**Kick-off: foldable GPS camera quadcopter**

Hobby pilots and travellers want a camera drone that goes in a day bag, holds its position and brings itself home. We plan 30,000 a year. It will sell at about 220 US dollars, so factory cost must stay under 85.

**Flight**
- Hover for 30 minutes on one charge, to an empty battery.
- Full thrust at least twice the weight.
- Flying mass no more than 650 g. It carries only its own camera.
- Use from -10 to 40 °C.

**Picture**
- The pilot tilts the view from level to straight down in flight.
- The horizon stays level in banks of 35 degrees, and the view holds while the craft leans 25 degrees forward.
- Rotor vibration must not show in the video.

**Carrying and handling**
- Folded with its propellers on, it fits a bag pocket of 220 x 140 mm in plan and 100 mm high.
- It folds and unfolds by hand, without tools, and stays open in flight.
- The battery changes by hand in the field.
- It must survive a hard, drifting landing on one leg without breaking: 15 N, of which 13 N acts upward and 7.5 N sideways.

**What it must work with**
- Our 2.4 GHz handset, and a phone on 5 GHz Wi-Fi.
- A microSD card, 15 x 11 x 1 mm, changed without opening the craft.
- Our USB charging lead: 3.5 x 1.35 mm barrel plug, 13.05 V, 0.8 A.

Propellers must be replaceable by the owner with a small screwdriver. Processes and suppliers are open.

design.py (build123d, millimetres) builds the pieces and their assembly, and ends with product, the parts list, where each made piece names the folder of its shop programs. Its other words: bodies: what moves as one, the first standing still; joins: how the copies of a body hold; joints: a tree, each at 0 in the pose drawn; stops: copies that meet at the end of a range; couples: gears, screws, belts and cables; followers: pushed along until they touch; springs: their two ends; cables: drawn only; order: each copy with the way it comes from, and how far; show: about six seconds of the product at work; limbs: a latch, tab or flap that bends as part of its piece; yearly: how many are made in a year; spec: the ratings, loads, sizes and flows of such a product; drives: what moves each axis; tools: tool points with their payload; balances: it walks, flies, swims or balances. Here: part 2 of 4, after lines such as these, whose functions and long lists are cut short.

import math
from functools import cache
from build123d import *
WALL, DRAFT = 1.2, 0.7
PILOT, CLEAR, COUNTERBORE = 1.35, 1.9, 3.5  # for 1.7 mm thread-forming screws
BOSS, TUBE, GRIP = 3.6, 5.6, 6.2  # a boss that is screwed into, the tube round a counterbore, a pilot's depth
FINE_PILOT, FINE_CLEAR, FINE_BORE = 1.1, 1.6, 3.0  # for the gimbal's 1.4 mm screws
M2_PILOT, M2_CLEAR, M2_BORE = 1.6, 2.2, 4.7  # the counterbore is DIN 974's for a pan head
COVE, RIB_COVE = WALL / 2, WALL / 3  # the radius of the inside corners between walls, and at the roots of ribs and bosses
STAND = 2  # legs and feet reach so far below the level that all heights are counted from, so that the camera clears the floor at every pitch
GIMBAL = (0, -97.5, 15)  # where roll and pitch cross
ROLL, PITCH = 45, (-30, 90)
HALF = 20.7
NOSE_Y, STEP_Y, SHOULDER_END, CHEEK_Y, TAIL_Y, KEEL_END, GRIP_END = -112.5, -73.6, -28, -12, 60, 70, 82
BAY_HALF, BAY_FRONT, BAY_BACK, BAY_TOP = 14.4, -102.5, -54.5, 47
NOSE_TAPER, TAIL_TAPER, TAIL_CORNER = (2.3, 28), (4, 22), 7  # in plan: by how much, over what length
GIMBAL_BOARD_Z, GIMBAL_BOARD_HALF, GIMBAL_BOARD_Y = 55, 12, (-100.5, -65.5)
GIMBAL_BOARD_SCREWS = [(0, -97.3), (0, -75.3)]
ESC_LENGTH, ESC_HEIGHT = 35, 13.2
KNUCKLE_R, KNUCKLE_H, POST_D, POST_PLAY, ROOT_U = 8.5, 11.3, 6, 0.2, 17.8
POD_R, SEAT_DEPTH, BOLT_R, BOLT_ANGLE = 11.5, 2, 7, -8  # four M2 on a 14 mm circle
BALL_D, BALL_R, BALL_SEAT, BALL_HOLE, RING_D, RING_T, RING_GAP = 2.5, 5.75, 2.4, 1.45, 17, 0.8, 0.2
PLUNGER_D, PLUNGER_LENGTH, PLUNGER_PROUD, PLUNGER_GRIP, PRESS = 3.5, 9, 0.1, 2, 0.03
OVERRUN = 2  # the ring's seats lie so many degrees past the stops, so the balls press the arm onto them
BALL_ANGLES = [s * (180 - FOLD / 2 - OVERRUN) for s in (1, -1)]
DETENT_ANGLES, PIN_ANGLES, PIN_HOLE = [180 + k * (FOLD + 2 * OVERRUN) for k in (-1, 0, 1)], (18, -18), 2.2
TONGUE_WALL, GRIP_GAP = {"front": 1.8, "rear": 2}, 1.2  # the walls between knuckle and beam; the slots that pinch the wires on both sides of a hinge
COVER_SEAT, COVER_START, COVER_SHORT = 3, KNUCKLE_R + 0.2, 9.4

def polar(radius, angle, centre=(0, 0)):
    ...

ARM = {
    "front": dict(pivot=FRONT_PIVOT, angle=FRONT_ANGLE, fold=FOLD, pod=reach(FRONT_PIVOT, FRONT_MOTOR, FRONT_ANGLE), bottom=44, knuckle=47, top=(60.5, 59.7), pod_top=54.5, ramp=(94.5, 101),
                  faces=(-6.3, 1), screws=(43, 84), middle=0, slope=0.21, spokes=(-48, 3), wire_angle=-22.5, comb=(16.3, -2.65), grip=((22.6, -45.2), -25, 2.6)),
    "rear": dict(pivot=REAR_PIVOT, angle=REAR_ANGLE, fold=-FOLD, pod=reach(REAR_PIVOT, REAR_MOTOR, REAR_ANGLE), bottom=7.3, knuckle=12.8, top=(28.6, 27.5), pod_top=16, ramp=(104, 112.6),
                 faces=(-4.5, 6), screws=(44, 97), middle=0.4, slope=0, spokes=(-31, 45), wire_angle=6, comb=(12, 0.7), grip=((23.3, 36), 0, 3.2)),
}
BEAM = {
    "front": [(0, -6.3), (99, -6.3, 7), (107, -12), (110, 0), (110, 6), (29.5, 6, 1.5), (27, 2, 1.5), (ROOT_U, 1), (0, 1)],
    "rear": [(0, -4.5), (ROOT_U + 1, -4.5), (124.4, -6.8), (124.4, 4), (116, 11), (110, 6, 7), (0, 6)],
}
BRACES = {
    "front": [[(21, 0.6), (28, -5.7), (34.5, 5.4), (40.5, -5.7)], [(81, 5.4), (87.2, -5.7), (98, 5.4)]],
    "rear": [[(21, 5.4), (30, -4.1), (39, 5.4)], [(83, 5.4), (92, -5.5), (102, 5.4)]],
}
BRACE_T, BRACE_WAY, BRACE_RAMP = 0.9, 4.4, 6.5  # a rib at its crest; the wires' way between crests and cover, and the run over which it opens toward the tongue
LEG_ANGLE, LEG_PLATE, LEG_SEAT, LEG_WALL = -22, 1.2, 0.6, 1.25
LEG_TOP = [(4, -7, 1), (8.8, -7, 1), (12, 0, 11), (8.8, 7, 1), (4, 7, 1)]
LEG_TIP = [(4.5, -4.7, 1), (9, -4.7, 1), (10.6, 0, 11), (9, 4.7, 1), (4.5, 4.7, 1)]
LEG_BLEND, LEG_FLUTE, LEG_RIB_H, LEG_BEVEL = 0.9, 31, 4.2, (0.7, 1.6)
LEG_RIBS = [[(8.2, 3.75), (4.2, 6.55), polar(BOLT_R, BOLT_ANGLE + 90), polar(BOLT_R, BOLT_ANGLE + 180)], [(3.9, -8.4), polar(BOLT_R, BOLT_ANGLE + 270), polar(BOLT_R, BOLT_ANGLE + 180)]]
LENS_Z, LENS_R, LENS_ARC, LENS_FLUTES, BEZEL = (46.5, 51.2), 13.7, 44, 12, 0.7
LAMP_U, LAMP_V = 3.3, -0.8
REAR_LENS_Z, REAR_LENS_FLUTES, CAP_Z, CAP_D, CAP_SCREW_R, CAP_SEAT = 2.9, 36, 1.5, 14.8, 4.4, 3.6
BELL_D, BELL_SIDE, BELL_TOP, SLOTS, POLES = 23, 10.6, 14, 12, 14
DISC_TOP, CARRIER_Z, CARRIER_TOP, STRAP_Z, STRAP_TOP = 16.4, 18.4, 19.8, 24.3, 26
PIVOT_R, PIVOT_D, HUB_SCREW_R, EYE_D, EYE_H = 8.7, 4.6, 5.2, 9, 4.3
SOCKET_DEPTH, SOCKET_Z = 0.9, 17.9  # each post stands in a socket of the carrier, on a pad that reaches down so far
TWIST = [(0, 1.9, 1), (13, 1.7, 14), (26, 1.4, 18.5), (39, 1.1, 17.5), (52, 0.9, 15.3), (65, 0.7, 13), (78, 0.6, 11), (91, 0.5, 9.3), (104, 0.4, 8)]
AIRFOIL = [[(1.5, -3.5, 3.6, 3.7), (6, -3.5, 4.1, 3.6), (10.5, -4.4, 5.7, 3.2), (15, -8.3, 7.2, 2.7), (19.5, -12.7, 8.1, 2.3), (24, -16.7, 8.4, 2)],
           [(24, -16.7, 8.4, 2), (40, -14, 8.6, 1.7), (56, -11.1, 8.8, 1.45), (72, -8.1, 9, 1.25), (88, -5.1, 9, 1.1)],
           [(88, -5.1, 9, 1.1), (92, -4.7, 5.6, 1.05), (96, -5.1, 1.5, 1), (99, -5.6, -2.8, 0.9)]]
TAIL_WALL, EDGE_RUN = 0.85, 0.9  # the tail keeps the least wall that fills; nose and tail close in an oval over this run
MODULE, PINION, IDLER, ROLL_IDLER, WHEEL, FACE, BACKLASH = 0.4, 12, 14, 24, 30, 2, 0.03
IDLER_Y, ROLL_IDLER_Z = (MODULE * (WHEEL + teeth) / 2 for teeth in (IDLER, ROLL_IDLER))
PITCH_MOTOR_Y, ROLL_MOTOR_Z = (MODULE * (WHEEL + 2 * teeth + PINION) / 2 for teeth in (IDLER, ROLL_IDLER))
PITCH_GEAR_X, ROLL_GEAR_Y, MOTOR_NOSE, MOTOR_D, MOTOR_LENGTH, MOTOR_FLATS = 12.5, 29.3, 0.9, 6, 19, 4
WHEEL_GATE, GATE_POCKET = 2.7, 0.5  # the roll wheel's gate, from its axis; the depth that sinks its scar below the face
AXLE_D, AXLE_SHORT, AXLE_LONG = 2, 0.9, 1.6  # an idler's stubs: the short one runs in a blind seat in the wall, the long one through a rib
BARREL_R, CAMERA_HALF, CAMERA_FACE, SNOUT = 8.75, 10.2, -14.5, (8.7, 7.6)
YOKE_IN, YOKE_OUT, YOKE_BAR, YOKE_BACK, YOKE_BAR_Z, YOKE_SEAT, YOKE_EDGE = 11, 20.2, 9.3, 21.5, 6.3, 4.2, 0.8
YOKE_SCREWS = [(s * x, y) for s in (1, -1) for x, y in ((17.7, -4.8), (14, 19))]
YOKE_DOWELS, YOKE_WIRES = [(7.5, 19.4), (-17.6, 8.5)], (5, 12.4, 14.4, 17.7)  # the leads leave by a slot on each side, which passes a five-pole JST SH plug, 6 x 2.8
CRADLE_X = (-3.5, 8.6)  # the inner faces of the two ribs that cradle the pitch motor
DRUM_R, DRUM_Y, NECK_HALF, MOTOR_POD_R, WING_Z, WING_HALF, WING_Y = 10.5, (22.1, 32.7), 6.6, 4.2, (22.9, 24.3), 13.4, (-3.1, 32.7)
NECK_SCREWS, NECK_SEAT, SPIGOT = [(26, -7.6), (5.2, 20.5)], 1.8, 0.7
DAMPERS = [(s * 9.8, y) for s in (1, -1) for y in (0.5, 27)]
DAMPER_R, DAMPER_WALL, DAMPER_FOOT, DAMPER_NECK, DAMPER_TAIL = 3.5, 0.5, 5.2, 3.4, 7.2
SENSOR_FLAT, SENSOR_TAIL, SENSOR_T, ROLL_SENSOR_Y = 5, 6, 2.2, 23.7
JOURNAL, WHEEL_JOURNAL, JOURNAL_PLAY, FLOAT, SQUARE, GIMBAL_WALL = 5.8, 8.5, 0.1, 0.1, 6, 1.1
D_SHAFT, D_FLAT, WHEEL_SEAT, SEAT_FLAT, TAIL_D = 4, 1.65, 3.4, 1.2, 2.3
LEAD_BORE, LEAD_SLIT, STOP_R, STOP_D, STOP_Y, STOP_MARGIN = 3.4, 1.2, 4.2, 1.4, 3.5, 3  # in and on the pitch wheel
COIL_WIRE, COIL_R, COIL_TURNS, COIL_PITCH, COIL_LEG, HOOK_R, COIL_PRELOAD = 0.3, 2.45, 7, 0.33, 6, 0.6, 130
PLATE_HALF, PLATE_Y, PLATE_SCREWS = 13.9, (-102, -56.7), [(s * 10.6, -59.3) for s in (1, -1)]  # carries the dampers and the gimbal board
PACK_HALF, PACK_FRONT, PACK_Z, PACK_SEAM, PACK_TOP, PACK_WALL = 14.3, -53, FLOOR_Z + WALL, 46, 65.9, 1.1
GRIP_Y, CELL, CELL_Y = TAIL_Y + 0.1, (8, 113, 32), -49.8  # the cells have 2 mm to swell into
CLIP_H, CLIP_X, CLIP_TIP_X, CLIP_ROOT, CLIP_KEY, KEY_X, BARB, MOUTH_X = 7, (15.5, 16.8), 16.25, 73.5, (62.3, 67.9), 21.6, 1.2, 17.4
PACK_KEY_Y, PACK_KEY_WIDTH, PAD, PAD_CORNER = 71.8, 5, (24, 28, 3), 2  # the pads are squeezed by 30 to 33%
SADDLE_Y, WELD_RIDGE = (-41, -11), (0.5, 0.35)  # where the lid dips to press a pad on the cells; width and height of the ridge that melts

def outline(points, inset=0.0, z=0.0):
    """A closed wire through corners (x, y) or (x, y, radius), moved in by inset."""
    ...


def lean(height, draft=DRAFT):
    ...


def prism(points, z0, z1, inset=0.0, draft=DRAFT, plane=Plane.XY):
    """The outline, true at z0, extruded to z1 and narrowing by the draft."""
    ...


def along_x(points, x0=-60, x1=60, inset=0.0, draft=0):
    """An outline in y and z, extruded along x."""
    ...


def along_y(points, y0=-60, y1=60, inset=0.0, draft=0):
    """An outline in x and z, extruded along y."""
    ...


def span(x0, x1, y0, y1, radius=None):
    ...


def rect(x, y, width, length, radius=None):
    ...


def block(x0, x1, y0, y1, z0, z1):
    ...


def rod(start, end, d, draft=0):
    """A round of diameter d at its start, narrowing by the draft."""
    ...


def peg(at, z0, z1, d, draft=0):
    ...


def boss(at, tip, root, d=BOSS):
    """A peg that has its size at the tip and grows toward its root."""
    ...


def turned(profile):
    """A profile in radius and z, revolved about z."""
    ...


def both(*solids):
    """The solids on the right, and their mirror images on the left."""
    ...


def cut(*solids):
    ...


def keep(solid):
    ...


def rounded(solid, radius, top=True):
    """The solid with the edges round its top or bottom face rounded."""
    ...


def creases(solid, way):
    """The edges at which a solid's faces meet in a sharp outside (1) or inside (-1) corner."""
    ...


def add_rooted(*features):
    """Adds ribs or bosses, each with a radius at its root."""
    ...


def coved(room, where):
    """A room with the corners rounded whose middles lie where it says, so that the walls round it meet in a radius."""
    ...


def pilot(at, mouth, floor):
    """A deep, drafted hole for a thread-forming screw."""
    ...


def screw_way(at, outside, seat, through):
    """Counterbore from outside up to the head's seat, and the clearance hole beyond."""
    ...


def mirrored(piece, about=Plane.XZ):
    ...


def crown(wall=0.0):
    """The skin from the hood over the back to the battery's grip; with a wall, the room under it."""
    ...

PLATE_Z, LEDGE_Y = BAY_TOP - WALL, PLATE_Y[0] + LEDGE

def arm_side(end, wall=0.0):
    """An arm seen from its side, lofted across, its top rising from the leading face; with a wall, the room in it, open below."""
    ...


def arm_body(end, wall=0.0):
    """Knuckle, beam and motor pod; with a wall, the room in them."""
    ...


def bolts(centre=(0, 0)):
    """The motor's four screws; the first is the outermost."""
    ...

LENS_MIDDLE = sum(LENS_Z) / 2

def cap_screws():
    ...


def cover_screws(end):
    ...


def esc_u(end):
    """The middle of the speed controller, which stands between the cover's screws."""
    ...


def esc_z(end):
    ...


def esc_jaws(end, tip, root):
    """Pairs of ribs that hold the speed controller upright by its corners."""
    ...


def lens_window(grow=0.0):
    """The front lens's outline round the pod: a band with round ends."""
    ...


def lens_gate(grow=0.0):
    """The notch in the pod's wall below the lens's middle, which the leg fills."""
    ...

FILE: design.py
def bezel(z0, z1, draft):
    """The raised rim round the front lens, between two levels."""
    with BuildPart() as p:
        add(peg((0, 0), z0, z1, 2 * (POD_R + BEZEL), draft))
        keep(lens_window(BEZEL))
        cut(peg((0, 0), z0, z1, 2 * POD_R - WALL))
    return p.part


def arm_openings(end):
    """The holes through the knuckle's roof and the motor's seat."""
    arm = ARM[end]
    roof, seat = arm["knuckle"] + KNUCKLE_H, arm["pod_top"] - SEAT_DEPTH
    wires = Rot(0, 0, arm["wire_angle"]) * prism(span(4.3, 8.7, -1.5, 1.5, 1.4), roof - WALL, roof + 1, draft=0)
    leads = Pos(*arm["pod"]) * Rot(0, 0, motor_lead_angle(end)) * prism(span(6.2, 9.6, -2.3, 2.3, 1), seat - 2, seat + 1, draft=0)
    return [wires, leads, peg(arm["pod"], seat - 2, seat + 1, 5), *(peg(at, seat - 2, seat + 1, M2_CLEAR) for at in bolts(arm["pod"]))]


def motor_lead_angle(end):
    return BOLT_ANGLE + (135 if end == "front" else 225)


def knuckle_ribs(end):
    """The hub, the seats of the two plungers, and the spokes that carry the tongue's walls to the hub."""
    low, roof = ARM[end]["knuckle"], ARM[end]["knuckle"] + KNUCKLE_H - 0.6
    pockets = [Rot(0, 0, a) * prism(span(3, 7.8, -2.8, 2.8, 1), low, roof, draft=-DRAFT) for a in BALL_ANGLES]
    return [peg((0, 0), low, roof, POST_D + POST_PLAY + 2, -DRAFT), *pockets, *(Rot(0, 0, a) * prism(span(3.5, KNUCKLE_R - 0.45, -0.6, 0.6), low, roof, draft=-0.55) for a in ARM[end]["spokes"])]


def plunger_seat():
    """A lead-in, a bore that narrows to a press fit, and a shoulder that the plunger stops on."""
    r, depth = (PLUNGER_D - PRESS) / 2, PLUNGER_LENGTH - PLUNGER_PROUD
    mouth = r + lean(depth - PLUNGER_GRIP - 0.4, 0.6)
    return turned([(0, -0.1), (mouth + 0.15, -0.1), (mouth, 0.4), (r, depth - PLUNGER_GRIP), (r, depth), (r - 0.6, depth), (r - 0.7, KNUCKLE_H - WALL), (0, KNUCKLE_H - WALL)])


def tongue_ribs(end):
    """Above the cover the tongue's walls are thicker; a comb across them backs the stop and pinches the wires."""
    arm = ARM[end]
    (u, v), low, roof = arm["comb"], arm["knuckle"] + WALL + 0.1, arm["top"][0] + 3
    ribs = []
    for face, way in zip(arm["faces"], (1, -1)):
        start = math.sqrt((KNUCKLE_R - 0.6) ** 2 - (face + way * 1.2) ** 2)
        ribs += [prism(span(start, ROOT_U + 4, face + way * 0.6, face + way * TONGUE_WALL[end]), low, roof, draft=-0.55),
                 prism(span(u - 0.8, u + 0.8, face + way * 0.7, v - way * GRIP_GAP / 2), low + 1.5, roof, draft=-0.55)]
    return ribs


def brace_crest(end):
    return ARM[end]["bottom"] + WALL + BRACE_WAY


def braced(end, room):
    """The bays that the zigzag ribs leave in an arm's room, and the wires' way that joins them."""
    arm, crest, foot = ARM[end], brace_crest(end), ROOT_U + WALL + BRACE_RAMP
    bays = room.cut(*(rib(a, b, arm["bottom"] - 2, arm["top"][0] + 4, BRACE_T - 2 * lean(crest - arm["bottom"] + 2, 0.55)) for line in BRACES[end] for a, b in zip(line, line[1:]))).solids()
    whole, *bays = (coved(solid, lambda at: at.Z > arm["knuckle"] - 0.5) for solid in (room, *bays))
    return (whole & along_y([(ROOT_U, 0), (ROOT_U, crest + foot - ROOT_U), (foot, crest), (140, crest), (140, 0)], -20, 20)).fuse(*bays)


def arm_rooms(end):
    """The channel, which starts between the two spokes; the three pockets round the hub; the motor's seat."""
    arm = ARM[end]
    room, low, (first, last) = arm_body(end, WALL), arm["knuckle"], (polar(KNUCKLE_R - 0.5, a) for a in arm["spokes"])
    channel = braced(end, room) & prism([(0, 0), first, (9, -20), (150, -20), (150, 20), (9, 20), last], 0, 70, draft=0)
    pockets = (room & block(-10, 50, -10, 10, low, 70)).cut(*knuckle_ribs(end)).solids().sort_by(SortBy.VOLUME)[:-1]
    seat = peg(arm["pod"], arm["pod_top"] - SEAT_DEPTH, arm["pod_top"] + 0.01, 2 * POD_R - 2.8, -1.5)
    return [channel, *(coved(pocket, lambda at: at.Z > low + 0.1) for pocket in pockets), rounded(seat, COVE, top=False)]


@cache
def arm_moulding(end):
    """A right arm: a channel, open below, from the knuckle to the motor's seat."""
    arm = ARM[end]
    low, roof, seat = arm["knuckle"], arm["knuckle"] + KNUCKLE_H, arm["pod_top"] - SEAT_DEPTH
    ceiling = arm["top"][0] + 3
    bosses = [boss(at, arm["bottom"] + COVER_SEAT + WALL, ceiling) & arm_side(end, WALL / 2) for at in cover_screws(end)]
    if end == "rear":  # for the foot cap and the lamp board
        bosses += [boss(at, CAP_SEAT + WALL + 0.1, seat - 0.6, 3.4) for at in cap_screws()] + [boss(polar(4.6, BOLT_ANGLE + a, arm["pod"]), arm["bottom"] + WALL, seat - 0.6, 2) for a in (135, 315)]
    with BuildPart(mode=Mode.PRIVATE) as hanging:
        add(esc_jaws(end, esc_z(end) + ESC_HEIGHT / 2 - 1.5, ceiling) + tongue_ribs(end))
        keep(arm_side(end, WALL / 2))
    with BuildPart() as p:
        add(arm_body(end))
        cut(*arm_rooms(end))
        add_rooted(*bosses)
        add([*knuckle_ribs(end), *hanging.solids()])
        upright = [edge for edge in creases(p.part, -1) if (edge % 0.5).Z ** 2 > 0.9 and edge.length > 7 and edge.center().X < ROOT_U]
        fillet([edge for edge in upright if edge.center().X < POST_D - 1 or abs(edge.center().X - arm["comb"][0]) < 1], COVE)  # at the hub and the comb
        if end == "rear":
            fillet([edge for edge in creases(p.part, -1) if abs(edge.center().Z - roof + WALL) < 0.01 and KNUCKLE_R < edge.center().X < ROOT_U], RIB_COVE)  # under the tongue's roof
        cut(peg((0, 0), low - 0.1, roof + 0.1, POST_D + POST_PLAY, DRAFT), *(Pos(*polar(BALL_R, a), low) * plunger_seat() for a in BALL_ANGLES))
        cut(*(pilot(at, arm["bottom"] + COVER_SEAT + 1, arm["bottom"] + COVER_SEAT + WALL + 8) for at in cover_screws(end)), *arm_openings(end))
        if end == "front":
            add(Pos(*arm["pod"]) * bezel(LENS_MIDDLE + 0.05, seat + 1, DRAFT))
            cut(Pos(*arm["pod"]) * lens_window(0.05), Pos(*arm["pod"]) * lens_gate(0.5))
        else:
            cut(*(pilot(at, CAP_SEAT + 1, CAP_SEAT + WALL + GRIP) for at in cap_screws()))
    return p.part


def cover_side(end, rise=0.0):
    """The cover's underside, which steps up under the tongue."""
    arm = ARM[end]
    return [(0, arm["knuckle"] + rise), (ROOT_U - 0.1 + rise, arm["knuckle"] + rise), (ROOT_U + 0.1 + rise, arm["bottom"] + rise), (140, arm["bottom"] + rise)]


@cache
def cover_moulding(end):
    """The strip that closes a right arm from below."""
    arm = ARM[end]
    low = arm["bottom"]
    with BuildPart() as p:
        add(prism(BEAM[end], low - 1, arm["knuckle"] + 2, WALL + 0.1))
        keep(along_y(cover_side(end) + cover_side(end, WALL)[::-1], -20, 20))
        keep(block(COVER_START, arm["pod"][0] - COVER_SHORT, -20, 20, 0, 60))
        cut(peg(arm["pod"], 0, 60, 2 * POD_R - 0.6))
        add([boss(at, low + COVER_SEAT + WALL, low + 0.6, TUBE - 0.1) for at in cover_screws(end)] + esc_jaws(end, low + WALL + 1.5, low + 0.6))
        if end == "rear":
            add(prism(rect(esc_u(end) + ESC_LENGTH / 2 + 0.75, arm["middle"], 1.2, 3.4), low + WALL + 1.5, low + 0.6, draft=-DRAFT))  # end stop of the speed controller
        cut(*(hole for at in cover_screws(end) for hole in screw_way(at, low - 1, low + COVER_SEAT, low + 6)))
    return p.part


def leg_shape(inset=0.0):
    top = ARM["front"]["bottom"] - 0.6
    return Rot(0, 0, LEG_ANGLE) * Solid.make_loft([outline(LEG_TIP, inset, inset - STAND), outline(LEG_TOP, inset, top + inset)], ruled=True)


def rib(start, end, z0, z1, thick=WALL):
    """A straight rib with round ends, from its crest at z0 to its root at z1."""
    way = Vector(end) - Vector(start)
    return Location(Vector(start), math.degrees(math.atan2(way.Y, way.X))) * prism(span(-thick / 2, way.length + thick / 2, -thick / 2, thick / 2, thick / 2 - 0.1), z0, z1, draft=-0.55)


@cache
def make_right_leg():
    """A hollow leg on a plate that closes the pod. Three of the motor's screws hold it, and ribs carry its walls to their bosses."""
    arm = ARM["front"]
    low, seat, screws = arm["bottom"], arm["pod_top"] - SEAT_DEPTH - WALL, bolts()[1:]
    with BuildPart(mode=Mode.PRIVATE) as filler:
        add([turned([(POD_R - WALL, low - 0.3), (POD_R - 0.02, low - 0.3), (POD_R + 0.05, LENS_MIDDLE), (POD_R - WALL + 0.1, LENS_MIDDLE)]), bezel(LENS_MIDDLE, low, DRAFT)])
        keep(lens_gate())
        cut(lens_window(0.05))
    with BuildPart() as p:
        add([leg_shape(), peg((0, 0), low, low - LEG_PLATE, 3 * POD_R)])
        sole = p.faces().sort_by(Axis.Z)[0]
        chamfer(sole.edges(), *LEG_BEVEL, reference=sole)
        fillet(p.faces().filter_by(Plane.XY).sort_by(Axis.Z)[1].inner_wires()[0].edges(), LEG_BLEND)
        keep(turned([(0, low), (POD_R, low), (POD_R - 0.05, low - 3), (POD_R - 0.1, -5), (0, -5)]))
        add([filler.part, *(boss(at, seat, low - 0.6, 4.3) for at in screws), *(peg(at, low - 0.6, low + LEG_SEAT + WALL, M2_BORE + 1.8) for at in screws)])
        add([rib(a, b, low + LEG_RIB_H, low - 0.6) for line in LEG_RIBS for a, b in zip(line, line[1:])])
        add(prism(span(LAMP_U - 1.2, LAMP_U + 0.02, LAMP_V - 2, LAMP_V + 2), low - 0.6, LENS_Z[1] - 1.5, draft=0.55))  # carries the lamp board
        cut(leg_shape(LEG_WALL), *(hole for at in screws for hole in (peg(at, low - 2.5, low + LEG_SEAT, M2_BORE), peg(at, low, seat + 1, M2_CLEAR, -0.55))))
        # The flute down the leg's outer face
        flute = Rot(0, 0, LEG_ANGLE) * Solid.make_loft([outline(span(9.7, 13, -1.2, 1.2), z=-STAND - 0.1), outline(span(10.35, 13, -1.1, 1.1), z=LEG_FLUTE)], ruled=True)
        cut(flute.fillet(1, flute.faces().sort_by(Axis.Z)[-1].edges().sort_by(SortBy.LENGTH)[2:]))
    return p.part


def make_front_lens():
    """A fluted arc with round ends; its ears lie behind the pod's wall."""
    low, high = LENS_Z
    step = 2 * (LENS_ARC - 5) / LENS_FLUTES
    flutes = [polar(LENS_R - 0.35 * (k % 2), -LENS_ARC + 5 + k * step / 2) for k in range(2 * LENS_FLUTES + 1)]
    ear = [polar(POD_R + 0.8, LENS_ARC - 1.2), polar(POD_R - WALL - 0.2, LENS_ARC - 0.3), polar(POD_R - WALL - 0.2, LENS_ARC + 9), polar(9, LENS_ARC + 9), polar(9, LENS_ARC - 7)]
    plan = flutes + ear + [polar(POD_R - 0.2, a) for a in (28, 14, 0, -14, -28)] + [(x, -y) for x, y in ear[::-1]]
    with BuildPart() as p:
        add([prism(plan, LENS_MIDDLE, z, draft=1.5) for z in (low, high)])
        keep(lens_window() + peg((0, 0), low, high, 2 * (POD_R - WALL - 0.15)))
    return p.part


def make_rear_lens():
    """A clear cup with a knurled rim under the rear pod."""
    top = ARM["rear"]["bottom"]
    knurl = [polar(POD_R - 0.15 - 0.3 * (k % 2), 180 * k / REAR_LENS_FLUTES) for k in range(2 * REAR_LENS_FLUTES)]
    with BuildPart() as p:
        add(turned([(0, REAR_LENS_Z), (8.6, REAR_LENS_Z, 1), (POD_R, top - 2.6), (POD_R, top), (10.1, top), (10.1, top + 1), (9, top + 1), (9, top - 0.3), (8.9, top - 2.2), (7.9, REAR_LENS_Z + 1.1), (0, REAR_LENS_Z + 1.1)]))
        keep(prism(knurl, top + 2, 0, draft=0.55))
        with Locations((0, 0, REAR_LENS_Z)), PolarLocations(CAP_SCREW_R, 2):
            Cylinder(2.7, 3.2, mode=Mode.SUBTRACT)
    return p.part


def make_foot_cap():
    """Clamps the rear lens, and takes the knocks of a landing on its bar."""
    with BuildPart() as p:
        add([turned([(0, CAP_Z), (CAP_D / 2 - 0.6, CAP_Z), (CAP_D / 2, CAP_Z + 0.7), (CAP_D / 2, REAR_LENS_Z), (0, REAR_LENS_Z)]), prism(rect(0, 0, 3, CAP_D - 2.4, 1.2), CAP_Z + 0.1, CAP_Z - 0.9, draft=15)])
        for x in (CAP_SCREW_R, -CAP_SCREW_R):
            add(peg((x, 0), CAP_Z + 0.5, CAP_SEAT + WALL, 5.3))
            cut(peg((x, 0), 0, CAP_SEAT, 3.4), peg((x, 0), 0, 8, CLEAR))
    return p.part


RING_BORE = POST_D + 0.25
BALL_SEATS, RING_PINS = ([polar(BALL_R, a) for a in angles] for angles in (DETENT_ANGLES, PIN_ANGLES))


def make_detent_ring():
    """Hardened strip. Each ball moves on by one conical seat as the arm folds; two pins key the ring to the body."""
    with BuildPart() as p:
        with BuildSketch():
            Circle(RING_D / 2)
            Circle(RING_BORE / 2, mode=Mode.SUBTRACT)
            with Locations(*RING_PINS):
                Circle(PIN_HOLE / 2, mode=Mode.SUBTRACT)
        extrude(amount=RING_T)
        with Locations(*((*at, RING_T) for at in BALL_SEATS)):
            CounterSinkHole(BALL_HOLE / 2, BALL_SEAT / 2, counter_sink_angle=90)
    return p.part


BALL_RISE = BALL_D / math.sqrt(2) - BALL_SEAT / 2 + BALL_R * math.radians(OVERRUN)  # of its centre over the ring, as it rests on the flank of a seat


def make_detent_plunger():
    """The plain sleeve of a press-in ball plunger, whose rolled lip keeps ball and spring."""
    r, bore = PLUNGER_D / 2, BALL_D / 2 + 0.02
    with BuildPart() as p:
        add(turned([(bore, 0), (r, 0), (r, PLUNGER_LENGTH - 0.3), (r - 0.3, PLUNGER_LENGTH), (0, PLUNGER_LENGTH), (0, BALL_D + 0.2), (bore, BALL_D + 0.2)]))
    return p.part


def make_front_right_arm():
    return arm_moulding("front")


def make_front_left_arm():
    return mirrored(arm_moulding("front"))


def make_rear_right_arm():
    return arm_moulding("rear")


def make_rear_left_arm():
    return mirrored(arm_moulding("rear"))


def make_front_right_cover():
    return cover_moulding("front")


def make_front_left_cover():
    return mirrored(cover_moulding("front"))


def make_rear_right_cover():
    return cover_moulding("rear")


def make_rear_left_cover():
    return mirrored(cover_moulding("rear"))


def make_left_leg():
    return mirrored(make_right_leg())


# ---------------------------------------------------------------- motors and propellers
def make_motor_base():
    """Foot and bearing tube of the 1806 outrunner."""
    with BuildPart() as p:
        add(turned([(2.5, -SEAT_DEPTH), (10 - COVE, -SEAT_DEPTH), (10, COVE - SEAT_DEPTH), (10, 1), (4, 1), (4, 3.2), (3.5, 3.2), (3.5, 10.4), (2.5, 10.4), (2.5, 7.9), (2, 7.9), (2, 2), (2.5, 2)]))
        with PolarLocations(BOLT_R, 4):
            Cylinder(1, 6, mode=Mode.SUBTRACT)
        with PolarLocations(8.4, 4, start_angle=45):
            Box(4.4, 4.6, 6, mode=Mode.SUBTRACT)
    return p.part


def make_motor_stator():
    """Twelve wound teeth, 18 across and 6 high."""
    with BuildPart() as p:
        with BuildSketch(Plane.XY.offset(3.2)):
            Circle(9)
            Circle(8.2, mode=Mode.SUBTRACT)
            with PolarLocations(8.6, SLOTS, start_angle=180 / SLOTS):
                Rectangle(2, 1, mode=Mode.SUBTRACT)
            with PolarLocations(6.3, SLOTS):
                Rectangle(4.4, 1.3)
            Circle(4.6)
            Circle(3.5, mode=Mode.SUBTRACT)
        extrude(amount=6)
        with Locations((0, 0, 6.2)), PolarLocations(6.5, SLOTS):
            Box(3, 2.5, 8.6)
    return p.part


def make_motor_bearing():
    with BuildPart() as p:
        add(turned(span(1, 2.5, 0, 2.5)))
    return p.part


def make_motor_bell():
    """Bell, magnets, shaft and clip."""
    r = BELL_D / 2
    with BuildPart() as p:
        add(turned([(0, -1.5), (1, -1.5), (1, -1), (1.7, -1), (1.7, -0.55), (0.99, -0.55), (0.99, 10.45), (1.7, 10.45), (1.7, 11.6), (r - 1.9, 11.6), (r - 0.9, BELL_SIDE - 0.4), (r - 0.9, 0.3), (r, 0.3),
                    (r, BELL_SIDE), (r - 0.35, BELL_SIDE + 0.1), (r - 0.35, BELL_SIDE + 1.2), (r - 0.9, BELL_TOP), (2, BELL_TOP), (2, DISC_TOP - 0.3), (1.7, DISC_TOP), (0, DISC_TOP)]))
        with Locations((0, 0, 6.2)), PolarLocations(10, POLES):
            Box(1.5, 3.2, 7)
        with Locations((0, 0, 13)):
            with PolarLocations(HUB_SCREW_R, 2, start_angle=90):
                Cylinder(1, 4, mode=Mode.SUBTRACT)
            with PolarLocations(9.4, 4, start_angle=45):
                Box(4.6, 5, 2, mode=Mode.SUBTRACT, align=(Align.CENTER, Align.CENTER, Align.MIN))
            with PolarLocations(7.6, 4, start_angle=45):
                Box(2.6, 4, 4, mode=Mode.SUBTRACT)
    return p.part


def make_hub_disc():
    """Sits on the bell's pilot; its neck lifts the blades clear."""
    with BuildPart() as p:
        add(turned([(0, BELL_TOP), (10.7, BELL_TOP), (10.68, DISC_TOP - 0.7), (10, DISC_TOP - 0.3), (0, DISC_TOP - 0.3)]))
        add(prism(rect(0, 0, 6.4, 2 * HUB_SCREW_R + 4.6, 3), DISC_TOP - 0.5, CARRIER_Z))
        cut(peg((0, 0), 0, 30, 4.1), *(peg((0, s * HUB_SCREW_R), 0, 30, M2_CLEAR) for s in (1, -1)))
    return p.part


def make_blade_carrier():
    """Its sockets take the blades' pull off the posts, so the screws only clamp."""
    with BuildPart() as p:
        with BuildSketch(Plane.XY.offset(CARRIER_Z)):
            SlotCenterToCenter(2 * PIVOT_R, EYE_D)
            SlotCenterToCenter(2 * HUB_SCREW_R, 5, rotation=90)
            with PolarLocations(HUB_SCREW_R, 2, start_angle=90):
                Circle(M2_CLEAR / 2, mode=Mode.SUBTRACT)
        extrude(amount=CARRIER_TOP - CARRIER_Z)
        add(peg((0, 0), CARRIER_Z + 0.1, CARRIER_Z - 1, 4, 3))  # pilot
        for at in ((PIVOT_R, 0), (-PIVOT_R, 0)):
            add(peg(at, CARRIER_Z + 0.1, SOCKET_Z, 7.6, 20))
            cut(peg(at, CARRIER_TOP, CARRIER_TOP - SOCKET_DEPTH, PIVOT_D - 0.06, 0.55), peg(at, SOCKET_Z, CARRIER_TOP, M2_CLEAR))
    return p.part


def make_hub_strap():
    """Ties the two posts that the blades swing on."""
    end = PIVOT_R + EYE_D / 2
    side = [(end, 4.2, 3.8), (5, 4.2, 3), (0, 2, 4), (-5, 4.2, 3), (-end, 4.2, 3.8)]
    plan = side + [(-x, -y, r) for x, y, r in side]
    with BuildPart() as p:
        add(rounded(prism(plan, STRAP_Z, STRAP_TOP, draft=0), 0.5))
        for x in (PIVOT_R, -PIVOT_R):
            post = peg((x, 0), STRAP_Z + 0.1, CARRIER_TOP - SOCKET_DEPTH, PIVOT_D, 0.55)
            add(post.chamfer(0.2, None, post.edges().sort_by(Axis.Z)[:1]))
            cut(peg((x, 0), CARRIER_Z, STRAP_TOP - 0.9, M2_PILOT))
    return p.part


@cache
def twist(x):
    """Height and pitch angle at a place along the span, on a smooth curve."""
    curve = Edge.make_spline([Vector(row) for row in TWIST], parameters=[row[0] for row in TWIST])
    return tuple(curve.intersect(Plane.YZ.offset(min(max(x, 0.01), TWIST[-1][0] - 0.01))).vertex())[1:]


def camber(x, y):
    """Height of the blade's middle surface, which is arched more where it is steeper."""
    height, pitch = twist(x)
    return height + math.tan(math.radians(pitch)) * y - 0.0004 * pitch * (y + 4 - x / 19) ** 2 + 0.3


def airfoil(x, trailing, leading, thick):
    """Thickest at a third of the chord, and oval at nose and tail."""
    def point(y, half):
        return Vector(x, y, camber(x, y) + half * math.hypot(1, camber(x, y + 0.5) - camber(x, y - 0.5)))

    def oval(start, end, y):
        run = (point(y, 0) - (start + end) / 2) * 4 / 3
        return Edge.make_bezier(start, start + run, end + run, end)

    steps = [k / 6 for k in range(7)]
    ys = [leading - EDGE_RUN + (trailing - leading + 2 * EDGE_RUN) * s for s in steps]
    top, under = ([point(y, side * (TAIL_WALL + (thick - TAIL_WALL) * math.cos((3 * s - 1) * math.pi / 4)) / 2) for y, s in zip(ys, steps)] for side in (1, -1))
    return Wire([Edge.make_spline(top, parameters=steps), oval(top[-1], under[-1], trailing), Edge.make_spline(under[::-1], parameters=steps), oval(under[0], top[0], leading)])


@cache
def make_blade_a():
    """For the rotors that turn counter-clockwise, seen from above."""
    with BuildPart() as p:
        add([Solid.make_loft([airfoil(*section) for section in run]) for run in AIRFOIL])
        add(turned([(0, 0), (EYE_D / 2 - 0.3, 0), (EYE_D / 2, 1.2), (EYE_D / 2, EYE_H - 1.2), (EYE_D / 2 - 0.3, EYE_H), (0, EYE_H)]))
        cut(peg((0, 0), -1, EYE_H + 1, PIVOT_D + 0.2))
    return p.part


def make_blade_b():
    return mirrored(make_blade_a())


# ---------------------------------------------------------------- gimbal
def gear(teeth):
    """A spur gear's blank with involute teeth, the first along x."""
    pitch, alpha = MODULE * teeth / 2, math.radians(20)
    base, tip, root = pitch * math.cos(alpha), pitch + MODULE, pitch - 1.25 * MODULE

    def half(r):
        roll = math.acos(min(base / r, 1))
        return math.degrees((math.pi * MODULE / 2 - BACKLASH) / (2 * pitch) + math.tan(alpha) - alpha - math.tan(roll) + roll)

    edges, start = [], max(base, root + 0.05)
    for k in range(teeth):
        a = 360 * k / teeth
        up, down = ([polar(r, a + s * half(r)) for r in (root, start, (start + tip) / 2, tip)] for s in (-1, 1))
        edges += [Edge.make_line(*up[:2]), Edge.make_three_point_arc(*up[1:]), Edge.make_line(up[3], down[3]), Edge.make_three_point_arc(*down[:0:-1]), Edge.make_line(down[1], down[0]),
                  Edge.make_line(down[0], polar(root, a + 360 / teeth - half(root)))]
    return Solid.extrude(Face(Wire(edges)), (0, 0, FACE))


def d_shaft(d, flat, z0, z1, draft=0):
    with BuildPart() as p:
        add(peg((0, 0), z0, z1, d, draft))
        cut(prism(span(flat, d, -d, d), z0, z1 + 1, draft=-draft))
    return p.part


def make_gimbal_wheel():
    """The roll axis's wheel. Its gated face, with the bore's lead-in, is turned to the spring, where the scar has room."""
    with BuildPart() as p:
        add(gear(WHEEL))
        cut(d_shaft(WHEEL_SEAT - 0.08, SEAT_FLAT - 0.04, -1, 3), peg((0, 0), FACE, FACE - 0.35, WHEEL_SEAT + 0.25, 30), peg((WHEEL_GATE, 0), FACE, FACE - GATE_POCKET, 0.95, 3))
    return p.part

SQUARE_X = CAMERA_HALF - 3.5  # where the pitch wheel's square ends inside the camera


def make_pitch_wheel():
    """Wheel, journal and square in one. The camera's leads are laid into its bore through the slit, which never comes to the idler; two pegs are the stops."""
    shoulder_z, meet = YOKE_IN - FLOAT - PITCH_GEAR_X, math.degrees(math.acos((STOP_Y - STOP_D / 2) / STOP_R)) + STOP_MARGIN
    with BuildPart() as p:
        add([gear(WHEEL), peg((0, 0), 0, shoulder_z, WHEEL_JOURNAL), prism(rect(0, 0, SQUARE, SQUARE, 0.6), shoulder_z, SQUARE_X - PITCH_GEAR_X, draft=0.55)])
        add([peg(polar(STOP_R, angle), FACE, FACE + 1.4, STOP_D, 1) for angle in (meet - PITCH[0], -meet - PITCH[1])])
        cut(peg((0, 0), FACE + 0.1, -6, LEAD_BORE, 0.55), prism(span(-8, 0, -LEAD_SLIT / 2, LEAD_SLIT / 2), -6, FACE + 0.1, draft=-0.55))
    return p.part


def idler(teeth):
    """Gear and axle in one, greased. It is gated on the end of the long stub, which lies in the open behind its rib."""
    axle = peg((0, 0), -AXLE_SHORT, FACE + AXLE_LONG, AXLE_D)
    with BuildPart() as p:
        add([gear(teeth), axle.chamfer(0.1, None, axle.edges().filter_by(GeomType.CIRCLE))])
    return p.part


def idler_seat(place):
    """The room that an idler's axle takes."""
    return place * peg((0, 0), -AXLE_SHORT - FLOAT, FACE + AXLE_LONG + 0.3, AXLE_D + JOURNAL_PLAY)


def make_gimbal_idler():
    return idler(IDLER)


def make_roll_idler():
    return idler(ROLL_IDLER)


def make_gimbal_pinion():
    """Its gated face is turned to the motor, where the scar has room."""
    with BuildPart() as p:
        add(gear(PINION))
        cut(d_shaft(1.96, 0.68, -1, 3))
    return p.part


def spindle(square, journal, spring, wheel=False):
    """Flange, square and journal, then the flatted seats of angle sensor and spring, one after the other along z; a wheel's seat ends in a second journal."""
    z1, z2 = WALL + square, WALL + square + journal
    z3 = z2 + SENSOR_T + 2 * FLOAT
    z4 = z3 + spring
    with BuildPart() as p:
        add([peg((0, 0), 0, WALL, 9), prism(rect(0, 0, SQUARE, SQUARE), WALL, z1, draft=0), peg((0, 0), z1, z2, JOURNAL), d_shaft(D_SHAFT, D_FLAT, z2, z3), d_shaft(D_SHAFT, SEAT_FLAT + 0.02, z3, z4, 0.55)])
        if wheel:
            add([d_shaft(WHEEL_SEAT, SEAT_FLAT - 0.02, z4, z4 + FACE + FLOAT), peg((0, 0), z4 + FACE + FLOAT, z4 + FACE + 1.3, TAIL_D)])
        cut(peg((0, 0), -1, z2 + 0.5, 1.7, 0.55))
    return p.part


FLANGE_PLAY = 0.06  # on each side of a spindle's flange
PITCH_FLANGE_X, ROLL_FLANGE_Y = (face - GIMBAL_WALL - WALL - FLANGE_PLAY for face in (CAMERA_HALF, YOKE_BACK))
PITCH_COIL_X, ROLL_COIL_Y = PITCH_GEAR_X + SENSOR_T + 0.5, ROLL_SENSOR_Y + SENSOR_T + 0.45


def make_pitch_spindle():
    return spindle(YOKE_IN - FLOAT - PITCH_FLANGE_X - WALL, PITCH_GEAR_X - YOKE_IN, 3.1)


def make_roll_spindle():
    return spindle(DRUM_Y[0] - FLOAT - ROLL_FLANGE_Y - WALL, ROLL_SENSOR_Y - DRUM_Y[0], ROLL_GEAR_Y - ROLL_SENSOR_Y - SENSOR_T - FLOAT, wheel=True)


HOOK_X, HOOK_START = SEAT_FLAT + COIL_WIRE / 2, -1.5
HOOK_TURN = math.degrees(math.acos((HOOK_X - HOOK_R) / (COIL_R - HOOK_R)))
COIL_H = COIL_PITCH * (COIL_TURNS - HOOK_TURN / 360)


def make_gimbal_spring():
    half = COIL_WIRE / 2 + 0.01
    with BuildPart() as p:
        add(turned(span(COIL_R - half, COIL_R + half, -half, COIL_H + half)))
        add([rod((HOOK_X, HOOK_START, 0), (HOOK_X, 2, 0), COIL_WIRE), rod((COIL_R, 0, COIL_H), (COIL_R, COIL_LEG, COIL_H), COIL_WIRE)])
    return p.part


def make_gearmotor():
    """6 mm coreless motor with a three-stage planetary head that has two flats; the shaft leaves along z."""
    with BuildPart() as p:
        add(peg((0, 0), -MOTOR_LENGTH, 0, MOTOR_D))
        cut(peg((0, 0), -3, 1, 2.04), *(block(-4, 4, s * 2.5, s * 4, -MOTOR_FLATS, 1) for s in (1, -1)))
    return p.part


def motor_seat(place):
    """The room that a gearmotor takes in its cradles."""
    return place * (make_gearmotor() + peg((0, 0), -MOTOR_FLATS, 0, 3))


def make_gearmotor_shaft():
    with BuildPart() as p:
        add([peg((0, 0), -3, 0.5, 2), d_shaft(2, 0.7, 0.5, MOTOR_NOSE + FACE)])
    return p.part


def make_angle_sensor():
    with BuildPart() as p:
        add([peg((0, 0), 0, SENSOR_T, 11), block(-SENSOR_TAIL, 0, -4, 4, 0, SENSOR_T)])
        keep(block(-SENSOR_TAIL, SENSOR_FLAT, -6, 6, 0, 3))
        cut(peg((0, 0), -1, 3, 6.04))
    return p.part


def make_angle_sensor_rotor():
    with BuildPart() as p:
        add(peg((0, 0), 0, SENSOR_T, 6))
        cut(d_shaft(D_SHAFT, D_FLAT, -1, 3))
    return p.part


def camera_body(way, wall=0.0):
    """The camera's case ahead of (-1) or behind (1) the pitch axis; with a wall, the room in it."""
    r, half, start = BARREL_R - wall, CAMERA_HALF - wall, -way * 0.2 * bool(wall)
    with BuildPart() as p:
        add(rod((-12, 0, 0), (12, 0, 0), 2 * r))
        keep(along_y(span(-half, half, -10, 10), start, way * 10, draft=DRAFT))
        if not wall:
            add(rod((-12, 0, 0), (12, 0, 0), 10) & along_y(span(FLOAT - YOKE_IN, YOKE_IN - FLOAT, -10, 10), 0, way * 10, draft=DRAFT))  # the hubs that run between the yoke's cheeks
        if way < 0:
            wide, high = SNOUT
            add(Solid.make_loft([Plane.XZ * outline(rect(0, 0, 2 * CAMERA_HALF - 0.6, 2 * BARREL_R + 0.1, 2.2), wall, -start), Plane.XZ * outline(rect(0, 0, 2 * wide, 2 * high, 2.6), wall, -CAMERA_FACE - wall * 1.3)], ruled=True))
    return p.part


def camera_windows(way):
    """The halves of the square holes that key the spindle and the pitch wheel."""
    half = SQUARE / 2 + 0.02
    return [block(x0, x1, -way, way * half, -half, half) for x0, x1 in ((-YOKE_IN, -PITCH_FLANGE_X), (SQUARE_X - 0.3, YOKE_IN))]


def make_camera_front():
    wide, high = SNOUT
    with BuildPart() as p:
        add(camera_body(-1))
        chamfer(p.faces().sort_by(Axis.Y)[0].edges(), 0.5)
        cut(camera_body(-1, GIMBAL_WALL), *camera_windows(-1), rod((0, -20, 0), (0, -10, 0), 9.1))
        cut(along_y(rect(0, 0, 2 * wide - 2.4, 2 * high - 2.4, 1.6), CAMERA_FACE - 1, CAMERA_FACE + 0.4))
    return p.part


def make_camera_back():
    with BuildPart(mode=Mode.PRIVATE) as ribs:
        add(along_y(span(FLANGE_PLAY - PITCH_FLANGE_X, 1.2 - PITCH_FLANGE_X, -8, 8), 2, 9, draft=-DRAFT))  # behind the spindle's flange
        add(along_y(span(SQUARE_X, SQUARE_X + 1, -8, 8), 0.3, 9, draft=-DRAFT))  # round the end of the pitch wheel's square
        add([rod((x, -3, z), (x, 9, z), 1.8, -DRAFT) for x in (3.6, -3.6) for z in (4.2, -4.2)])  # posts that hold the camera module forward
        keep(rod((-12, 0, 0), (12, 0, 0), 2 * BARREL_R - GIMBAL_WALL))
    with BuildPart() as p:
        add(camera_body(1))
        cut(camera_body(1, GIMBAL_WALL))
        add(ribs.solids())
        cut(*camera_windows(1))
    return p.part


def make_camera_module():
    """M8 lens in its holder on the sensor board, with a gyro on the board's back."""
    face = -CAMERA_FACE
    with BuildPart() as p:
        add(Rot(90, 0, 0) * turned([(0, 8), (4, 8), (4, face - 2.9), (5.2, face - 2.9), (5.2, face - 1.45), (4.5, face - 1.45), (4.5, face - 0.2), (3.6, face - 0.2), (3.5, face - 0.6), (2, face - 0.2, 4), (0, face - 0.15)]))
        add([block(-5, 5, -8.5, -4, -5, 5), block(-6.5, 6.5, -4, -3, -6, 6), block(-5.5, -2.5, -3, -2.2, -1.5, 1.5)])
    return p.part


YOKE_PLAN = [(YOKE_IN, YOKE_BAR, COVE), (YOKE_IN, -12), (YOKE_OUT, -12), (YOKE_OUT, 11), (YOKE_OUT - 2.2, YOKE_BACK, 2)]
YOKE_PLAN += [(-p[0], *p[1:]) for p in YOKE_PLAN[::-1]]
YOKE_SIDE = [(-BARREL_R, BARREL_R, BARREL_R - 0.1), (5, BARREL_R, 8), (10.5, YOKE_BAR_Z, 4), (25, YOKE_BAR_Z)]
YOKE_SIDE += [(p[0], -p[1], *p[2:]) for p in YOKE_SIDE[::-1]]


def yoke_hub(wall):
    """The round swelling of the bar that meets the roll drum."""
    radius = [wall] if wall else []
    return Rot(-90, 0, 0) * turned([(0, 11.4 + wall), (6 - wall / 2, 11.4 + wall, *radius), (DRUM_R - wall, 13.6 + wall * 0.7, *radius), (DRUM_R - wall, 25), (0, 25)])


def yoke_rooms(way):
    """A pocket in each cheek, one between the motor's two cradles, and the slot for the roll spindle's flange; the hub deepens those that it meets."""
    def pocket(plan):
        return prism(plan, -way * 0.2, way * 12)

    def cheek(side, cradle):
        inner, outer = side * (YOKE_IN + GIMBAL_WALL), side * (YOKE_OUT - GIMBAL_WALL)
        return pocket([(inner, front), (inner, -12), (outer, -12), (outer, YOKE_PLAN[3][1], 7), (side * (YOKE_PLAN[4][0] - 0.9), back, 1), (cradle, back, corner), (cradle, front, corner)])

    front, back, flange, corner, (low, high) = YOKE_BAR + GIMBAL_WALL, YOKE_BACK - GIMBAL_WALL, ROLL_FLANGE_Y - FLANGE_PLAY, COVE + 0.3, CRADLE_X
    gear_rib = prism(span(PITCH_GEAR_X + FACE + 0.2, PITCH_GEAR_X + FACE + AXLE_LONG, STOP_Y, PITCH_MOTOR_Y + 1.2, 0.3), 0, way * 12, draft=-0.55)  # keeps the gears on their seats
    left, middle, right = cheek(-1, low - 1), pocket(span(low, high, front, flange - 1, corner)), cheek(1, high + 1) - gear_rib
    bar, hub = along_x(YOKE_SIDE, inset=GIMBAL_WALL), yoke_hub(GIMBAL_WALL)
    rooms = [coved(room, lambda at: way * at.Z > 0) for room in (left & bar, middle & bar, right & bar, left & hub, middle & hub)]
    return [*rooms, pocket(span(low - 2.5, high - 2, flange, back)) & hub]


@cache
def yoke_body(way, wall=0.0):
    """The yoke above (1) or below (-1) its axes, with chamfered ends and a pad on each; with a wall, the body so far under its skin."""
    edge, bevel = YOKE_OUT - YOKE_EDGE, 2 * YOKE_EDGE * (not wall)
    with BuildPart() as p:
        add(Solid.make_loft([Plane.YZ * outline(YOKE_SIDE, wall + inset, x) for x, inset in ((-edge - 2 * YOKE_EDGE, bevel), (-edge, 0), (edge, 0), (edge + 2 * YOKE_EDGE, bevel))], ruled=True))
        add(yoke_hub(wall))
        keep(prism(YOKE_PLAN, -way * 0.2 * bool(wall), way * 12, inset=wall))
        if not wall:
            add(both(prism([(edge, 0.8), (YOKE_OUT + 0.4, 1.8), (YOKE_OUT + 0.4, 10.2), (edge, 11.2)], 0, way * 3.6, draft=3)))
    return p.part


MOTOR_BACK_X = PITCH_GEAR_X - MOTOR_NOSE - MOTOR_LENGTH
PITCH_MOTOR = Location(Plane((PITCH_GEAR_X - MOTOR_NOSE, PITCH_MOTOR_Y, 0), (0, 1, 0), (1, 0, 0)))
ROLL_MOTOR = Location(Plane((0, ROLL_GEAR_Y - MOTOR_NOSE, ROLL_MOTOR_Z), (0, 0, 1), (0, 1, 0)))
PITCH_AXLE = Location(Plane((PITCH_GEAR_X, IDLER_Y, 0), (0, 1, 0), (1, 0, 0)))
ROLL_AXLE = Location(Plane((0, ROLL_GEAR_Y + FACE, ROLL_IDLER_Z), (0, 0, 1), (0, -1, 0)))


def yoke_seats():
    """Half bores and pockets in the yoke's joint face."""
    return [*(rod((s * (YOKE_IN - 1), 0, 0), (s * PITCH_GEAR_X, 0, 0), d + JOURNAL_PLAY) for s, d in ((1, WHEEL_JOURNAL), (-1, JOURNAL))), idler_seat(PITCH_AXLE),
            motor_seat(PITCH_MOTOR), block(-SQUARE / 2 - 0.02, SQUARE / 2 + 0.02, YOKE_BACK - GIMBAL_WALL - 0.3, YOKE_BACK + 1, -SQUARE / 2 - 0.02, SQUARE / 2 + 0.02)]


def yoke_half(way):
    with BuildPart(mode=Mode.PRIVATE) as inside:
        add([boss(at, 0, way * 12, 3.3) for at in YOKE_SCREWS + YOKE_DOWELS])
        add(prism(span(-16.6, -PITCH_GEAR_X - 2.5, -4.8, -3.1), 0, way * 12, draft=-0.55))  # keeps the angle sensor on its seat
        add(prism(span(-PITCH_GEAR_X - 2.2, -PITCH_GEAR_X + 0.8, -0.6, 0.6), SENSOR_FLAT if way > 0 else -SENSOR_TAIL, way * 12, draft=-DRAFT))  # keys the angle sensor
        if way < 0:
            add([peg(at, 1.1 - YOKE_SEAT, -12, 4.8, -DRAFT) for at in YOKE_SCREWS])
            add(prism(span(MOTOR_BACK_X - 1.2, MOTOR_BACK_X - 0.2, PITCH_MOTOR_Y + 1.2, YOKE_BACK), 0, -12, draft=-0.55))  # the motor's end stop
            add(prism(span(-YOKE_OUT, -PITCH_COIL_X - 0.6, COIL_R + COIL_WIRE / 2, COIL_R + 1.2), -3, -12, draft=-0.55))  # takes the spring's leg
        keep(yoke_body(way, GIMBAL_WALL / 2))
        keep(block(-30, 30, -30, 30, 0, way * 12))
    with BuildPart() as p:
        add(yoke_body(way))
        cut(*yoke_rooms(way))
        add(inside.solids())
        cut(*yoke_seats())
        if way < 0:
            cut(*(hole for at in YOKE_SCREWS for hole in (boss(at, -YOKE_SEAT, -12, FINE_BORE - 0.1), peg(at, -5, 1, FINE_CLEAR))), *(peg(at, 0, -2.2, 1.5) for at in YOKE_DOWELS))
        else:
            add([Pos(*at) * turned([(0, 0.1), (0.7, 0.1), (0.7, -1.2), (0.5, -1.6), (0, -1.6)]) for at in YOKE_DOWELS])
            cut(*(peg(at, -1, 4.7, FINE_PILOT) for at in YOKE_SCREWS), *both(prism(span(*YOKE_WIRES, 0.8), -1, 11, draft=0.55)))
    return p.part


def make_yoke_top():
    return yoke_half(1)


def make_yoke_bottom():
    return yoke_half(-1)


MOTOR_END = ROLL_GEAR_Y - MOTOR_NOSE - MOTOR_LENGTH
WIRE_NOTCHES = MOTOR_END - 0.1, ROLL_SENSOR_Y + SENSOR_T + 0.9  # in the wing's seam, for the roll motor's and the angle sensor's leads


@cache
def drum_body(way, wall=0.0):
    """The roll housing to the right (1) or left (-1): drum, neck and the motor's pod; with a wall, the room in it."""
    start, top, low = -way * 0.2 * bool(wall), WING_Z[0] + GIMBAL_WALL, ROLL_MOTOR_Z - MOTOR_POD_R
    trough = along_y([(-MOTOR_POD_R, low, 4), (MOTOR_POD_R, low, 4), (MOTOR_POD_R, 30), (-MOTOR_POD_R, 30)], 0, 40, inset=wall)
    with BuildPart() as p:
        add(rod((0, 15, 0), (0, 40, 0), 2 * (DRUM_R - wall)))
        keep(along_x(span(*DRUM_Y, -12, 12), start, way * 12, inset=wall, draft=DRAFT))
        add(along_x(span(*DRUM_Y, 0, top), start, way * (NECK_HALF - wall), inset=wall, draft=DRAFT))
        add(along_x(span(MOTOR_END - 2.1, DRUM_Y[0] + 4, 10, top), start, way * 6, inset=wall, draft=DRAFT) & trough)
    return p.part


def drum_seats():
    return [rod((0, DRUM_Y[0] - 1, 0), (0, ROLL_SENSOR_Y, 0), JOURNAL + JOURNAL_PLAY), rod((0, DRUM_Y[1] - 2, 0), (0, DRUM_Y[1] + 1, 0), TAIL_D + JOURNAL_PLAY), motor_seat(ROLL_MOTOR),
            idler_seat(ROLL_AXLE), *(block(-2.6, 2.6, y - 0.7, y + 0.7, WING_Z[0] - 0.5, WING_Z[1] + 1) for y in WIRE_NOTCHES)]


def drum_half(way):
    flats, behind, gear_face = ROLL_GEAR_Y - MOTOR_NOSE - MOTOR_FLATS, ROLL_SENSOR_Y + SENSOR_T + FLOAT, ROLL_GEAR_Y - 0.15
    (y0, z0), (y1, z1) = NECK_SCREWS
    ribs = [span(flats + 0.1, flats + 1.2, 13.5, 25), span(MOTOR_END + 2, MOTOR_END + 3, 13, 25), span(MOTOR_END - 2, MOTOR_END - 0.1, 13, ROLL_MOTOR_Z - 1.5)]  # cradles and end stop of the motor
    ribs += [span(gear_face - 1.45, gear_face, 3.4, ROLL_IDLER_Z + 2.2)]  # carries the idler's axle, and keeps the wheel from moving forward
    ribs += [[(behind - 1, -11), (behind + 1, -11), (behind + 1, -3.4), (behind, -3.4), (behind, -SENSOR_FLAT - 0.05), (behind - 1, -SENSOR_FLAT - 0.05)]]  # keys and retains the angle sensor
    with BuildPart(mode=Mode.PRIVATE) as inside:
        add([along_x(plan, 0, way * 11, draft=-0.55) for plan in ribs] + [rod((0, y0, z0), (way * 11, y0, z0), 4.8 if way < 0 else 3.3, -DRAFT)])
        if way < 0:
            add(along_x(span(gear_face - 1.1, gear_face, -11, -COIL_R - COIL_WIRE / 2), -3.2, -11, draft=-0.55))  # takes the spring's leg
        keep(drum_body(way, GIMBAL_WALL / 2))
        keep(block(0, way * 20, 0, 50, -20, 30))
    with BuildPart() as p:
        add(along_x(span(*WING_Y, *WING_Z), 0, way * (WING_HALF + 1), draft=0.55) & prism(span(-WING_HALF, WING_HALF, WING_Y[0] - 0.1, WING_Y[1] + 0.1, 3.2), 20, 26, draft=0))
        add([drum_body(way), along_x([(y1 - 2.5, z1 - 2.5, 2.4), (MOTOR_END - 1.5, z1 - 2.5), (MOTOR_END - 1.5, z1 + 3), (y1 - 2.5, z1 + 3)], 0, way * 4.6, draft=DRAFT)])
        cut(coved(drum_body(way, GIMBAL_WALL), lambda at: way * at.X > 0))
        add(inside.solids())
        cut(*drum_seats(), Pos(0, DRUM_Y[0] + 6.4) * Rot(-90, 0, 0) * turned(span(DRUM_R - 0.15, DRUM_R + 1, 0, 0.6)) & block(-12, 12, 0, 40, -12, 4))
        cut(*(peg((way * x, y), WING_Z[0] - 1, WING_Z[1] + 1, DAMPER_FOOT) for x, y in DAMPERS[:2]))
        for y, z in NECK_SCREWS:  # a spigot round each screw brings the halves into line
            if way < 0:
                cut(rod((-NECK_SEAT, y, z), (-11, y, z), FINE_BORE - 0.1, -DRAFT), rod((1, y, z), (-3, y, z), FINE_CLEAR), rod((0, y, z), (-SPIGOT - 0.05, y, z), 3.04, 3))
            else:
                add(rod((0, y, z), (-SPIGOT, y, z), 3, 3))
                cut(rod((-1, y, z), (4.9, y, z), FINE_PILOT))
    return p.part


def make_roll_housing_right():
    return drum_half(1)


def make_roll_housing_left():
    return drum_half(-1)


DAMPER_Z = WING_Z[1] - 0.1
DAMPER_GAP = PLATE_Z - GIMBAL[2] - DAMPER_Z


def make_damper():
    """A thin silicone bell. Its hollow foot buttons into the wing, at z = 0; its head is drawn through the plate by the tail."""
    foot, neck, t, top = DAMPER_FOOT / 2, DAMPER_NECK / 2, DAMPER_WALL, DAMPER_GAP + WALL
    outside = [(foot - t, -2.2), (foot + 0.1, -2.2), (foot + 0.45, -1.7), (foot + 0.45, -1.22), (foot, -1.22), (foot, 0.4), (DAMPER_R, 0.8, 0.9), (DAMPER_R, DAMPER_GAP - 0.8, 1), (neck, DAMPER_GAP - 0.45),
               (neck, top), (neck + 0.6, top), (neck + 0.6, top + 0.5), (0.8, top + 2), (0.7, top + DAMPER_TAIL), (0, top + DAMPER_TAIL)]
    inside = [(0, DAMPER_GAP - 0.92), (neck - 0.2, DAMPER_GAP - 0.92), (DAMPER_R - t, DAMPER_GAP - 1.22, 0.5), (DAMPER_R - t, 1.13, 0.4), (foot - t, 0.73)]
    with BuildPart() as p:
        add(turned(outside + inside))
    return p.part


def make_gimbal_plate():
    """Gimbal, dampers and gimbal board are built on it at the bench. Its front edge lies on the bay's ledge, and two screws hold its rear."""
    (_, front), (_, rear) = GIMBAL_BOARD_SCREWS
    with BuildPart() as p:
        add(prism(span(-PLATE_HALF, PLATE_HALF, *PLATE_Y, 3), BAY_TOP, PLATE_Z, draft=2))
        add([*(boss(at, GIMBAL_BOARD_Z, BAY_TOP - 0.5) for at in GIMBAL_BOARD_SCREWS), prism(span(-0.5, 0.5, front, rear), BAY_TOP + 4, BAY_TOP - 0.5, draft=-DRAFT)])
        cut(prism(span(-7.5, 7.5, GIMBAL_BOARD_Y[1] + 1, PLATE_Y[1] + 3, 1.5), PLATE_Z - 1, BAY_TOP + 1, draft=0))  # for the leads
        cut(*(peg(at, GIMBAL_BOARD_Z - 5, GIMBAL_BOARD_Z + 1, PILOT) for at in GIMBAL_BOARD_SCREWS), *(peg(at, PLATE_Z - 1, BAY_TOP + 1, CLEAR) for at in PLATE_SCREWS))
        with Locations(*(Location((x, y + GIMBAL[1], PLATE_Z), (180, 0, 0)) for x, y in DAMPERS)):
            CounterSinkHole(DAMPER_NECK / 2, DAMPER_NECK / 2 + 0.3, 2, counter_sink_angle=90)
    return p.part


# ---------------------------------------------------------------- battery
CELL_TOP, HEEL = PACK_Z + PACK_WALL + CELL[2], (HALF - TAIL_TAPER[0], GRIP_END, TAIL_CORNER)


def pack_body(way, wall=0.0):
    """The battery's case above (1) or below (-1) its seam, with the grip that ends the body; with a wall, the room in it."""
    start, end = PACK_SEAM - way * 0.2 * bool(wall), (PACK_TOP if way > 0 else PACK_Z) - way * wall
    with BuildPart() as p:
        if way > 0:
            add(crown(wall))
            keep(along_x([(GRIP_Y + wall, start), (90, start), (90, 90), (GRIP_Y + wall + lean(44), 90)]))
        else:
            add(prism([(HALF, GRIP_Y), HEEL, (-HEEL[0], *HEEL[1:]), (-HALF, GRIP_Y)], start, end, inset=wall))
        case = prism([(-PACK_HALF, PACK_FRONT, 2), (PACK_HALF, PACK_FRONT, 2), (PACK_HALF, GRIP_Y + 5), (-PACK_HALF, GRIP_Y + 5)], start, end, inset=wall, draft=0.55)
        add(case if wall or way > 0 else rounded(case, PACK_WALL + COVE, top=False))
        if way > 0:
            (y0, y1), low = SADDLE_Y, CELL_TOP + PAD[2] - 1 + PACK_WALL
            cut(along_x([(y0 - 5, low + 5), (y0, low), (y1, low), (y1 + 5, low + 5)], inset=-wall))
    return p.part


def clip_ways(way):
    """Notches in the seam for the latch's arms and keys."""
    z = PACK_SEAM + way * (CLIP_H / 2 + 0.15)
    return both(*(prism(plan, z, PACK_SEAM - way, draft=-3) for plan in (span(PACK_HALF + 0.3, MOUTH_X + 0.1, GRIP_Y - 1, GRIP_Y + 2), span(MOUTH_X + 0.2, 24, CLIP_KEY[0] - 0.8, CLIP_KEY[1] + 0.3))))


CLIP_PEGS = [(s * 8, CLIP_ROOT + 0.2) for s in (1, -1)]


def make_battery_tub():
    low, floor = PACK_SEAM - CLIP_H / 2, PACK_Z + 0.5
    x, y = CLIP_PEGS[0]
    beside = 1.5 * CELL[0] + 0.2  # nothing hard stands ahead of the cells
    lugs = [span(beside, PACK_HALF - PACK_WALL - 0.05, PACK_FRONT + PACK_WALL + 0.6, CELL_Y - 0.2), span(x - 0.6, x + 0.6, GRIP_END - 3, GRIP_END - PACK_WALL - 0.2)]  # locate the lid for welding
    ribs = both(*(prism(plan, PACK_SEAM + 0.3, floor, draft=-0.55) for plan in (span(beside, PACK_HALF, PACK_FRONT, CELL_Y - 0.2), span(x - 0.7, x + 0.7, GRIP_END - 3.1, GRIP_END))))
    with BuildPart() as p:
        add(pack_body(-1))
        cut(coved(pack_body(-1, PACK_WALL).cut(*ribs), lambda at: at.Z < PACK_SEAM), *clip_ways(-1))
        add(both(prism(span(x - 0.5, x + 0.5, y, GRIP_END - 2), low, floor, draft=-0.55)))  # stays of the latch's posts
        add(prism(span(-13.6, 13.6, CELL_Y + CELL[1] + 0.2, CELL_Y + CELL[1] + 1.2), PACK_Z + 9, floor, draft=-DRAFT))  # the cells end at this rib, which is rounded on its other side
        fillet(ShapeList(edge for edge in creases(p.part, -1) if edge.length > 20).sort_by(Axis.Y)[-1], COVE)
        add([boss(at, low, floor, 3.2) for at in CLIP_PEGS] + [peg(at, low - 0.1, low + 4, 2.1, DRAFT) for at in CLIP_PEGS] + both(*(prism(plan, PACK_SEAM - 0.1, PACK_SEAM + 2, draft=1) for plan in lugs)))
    return p.part
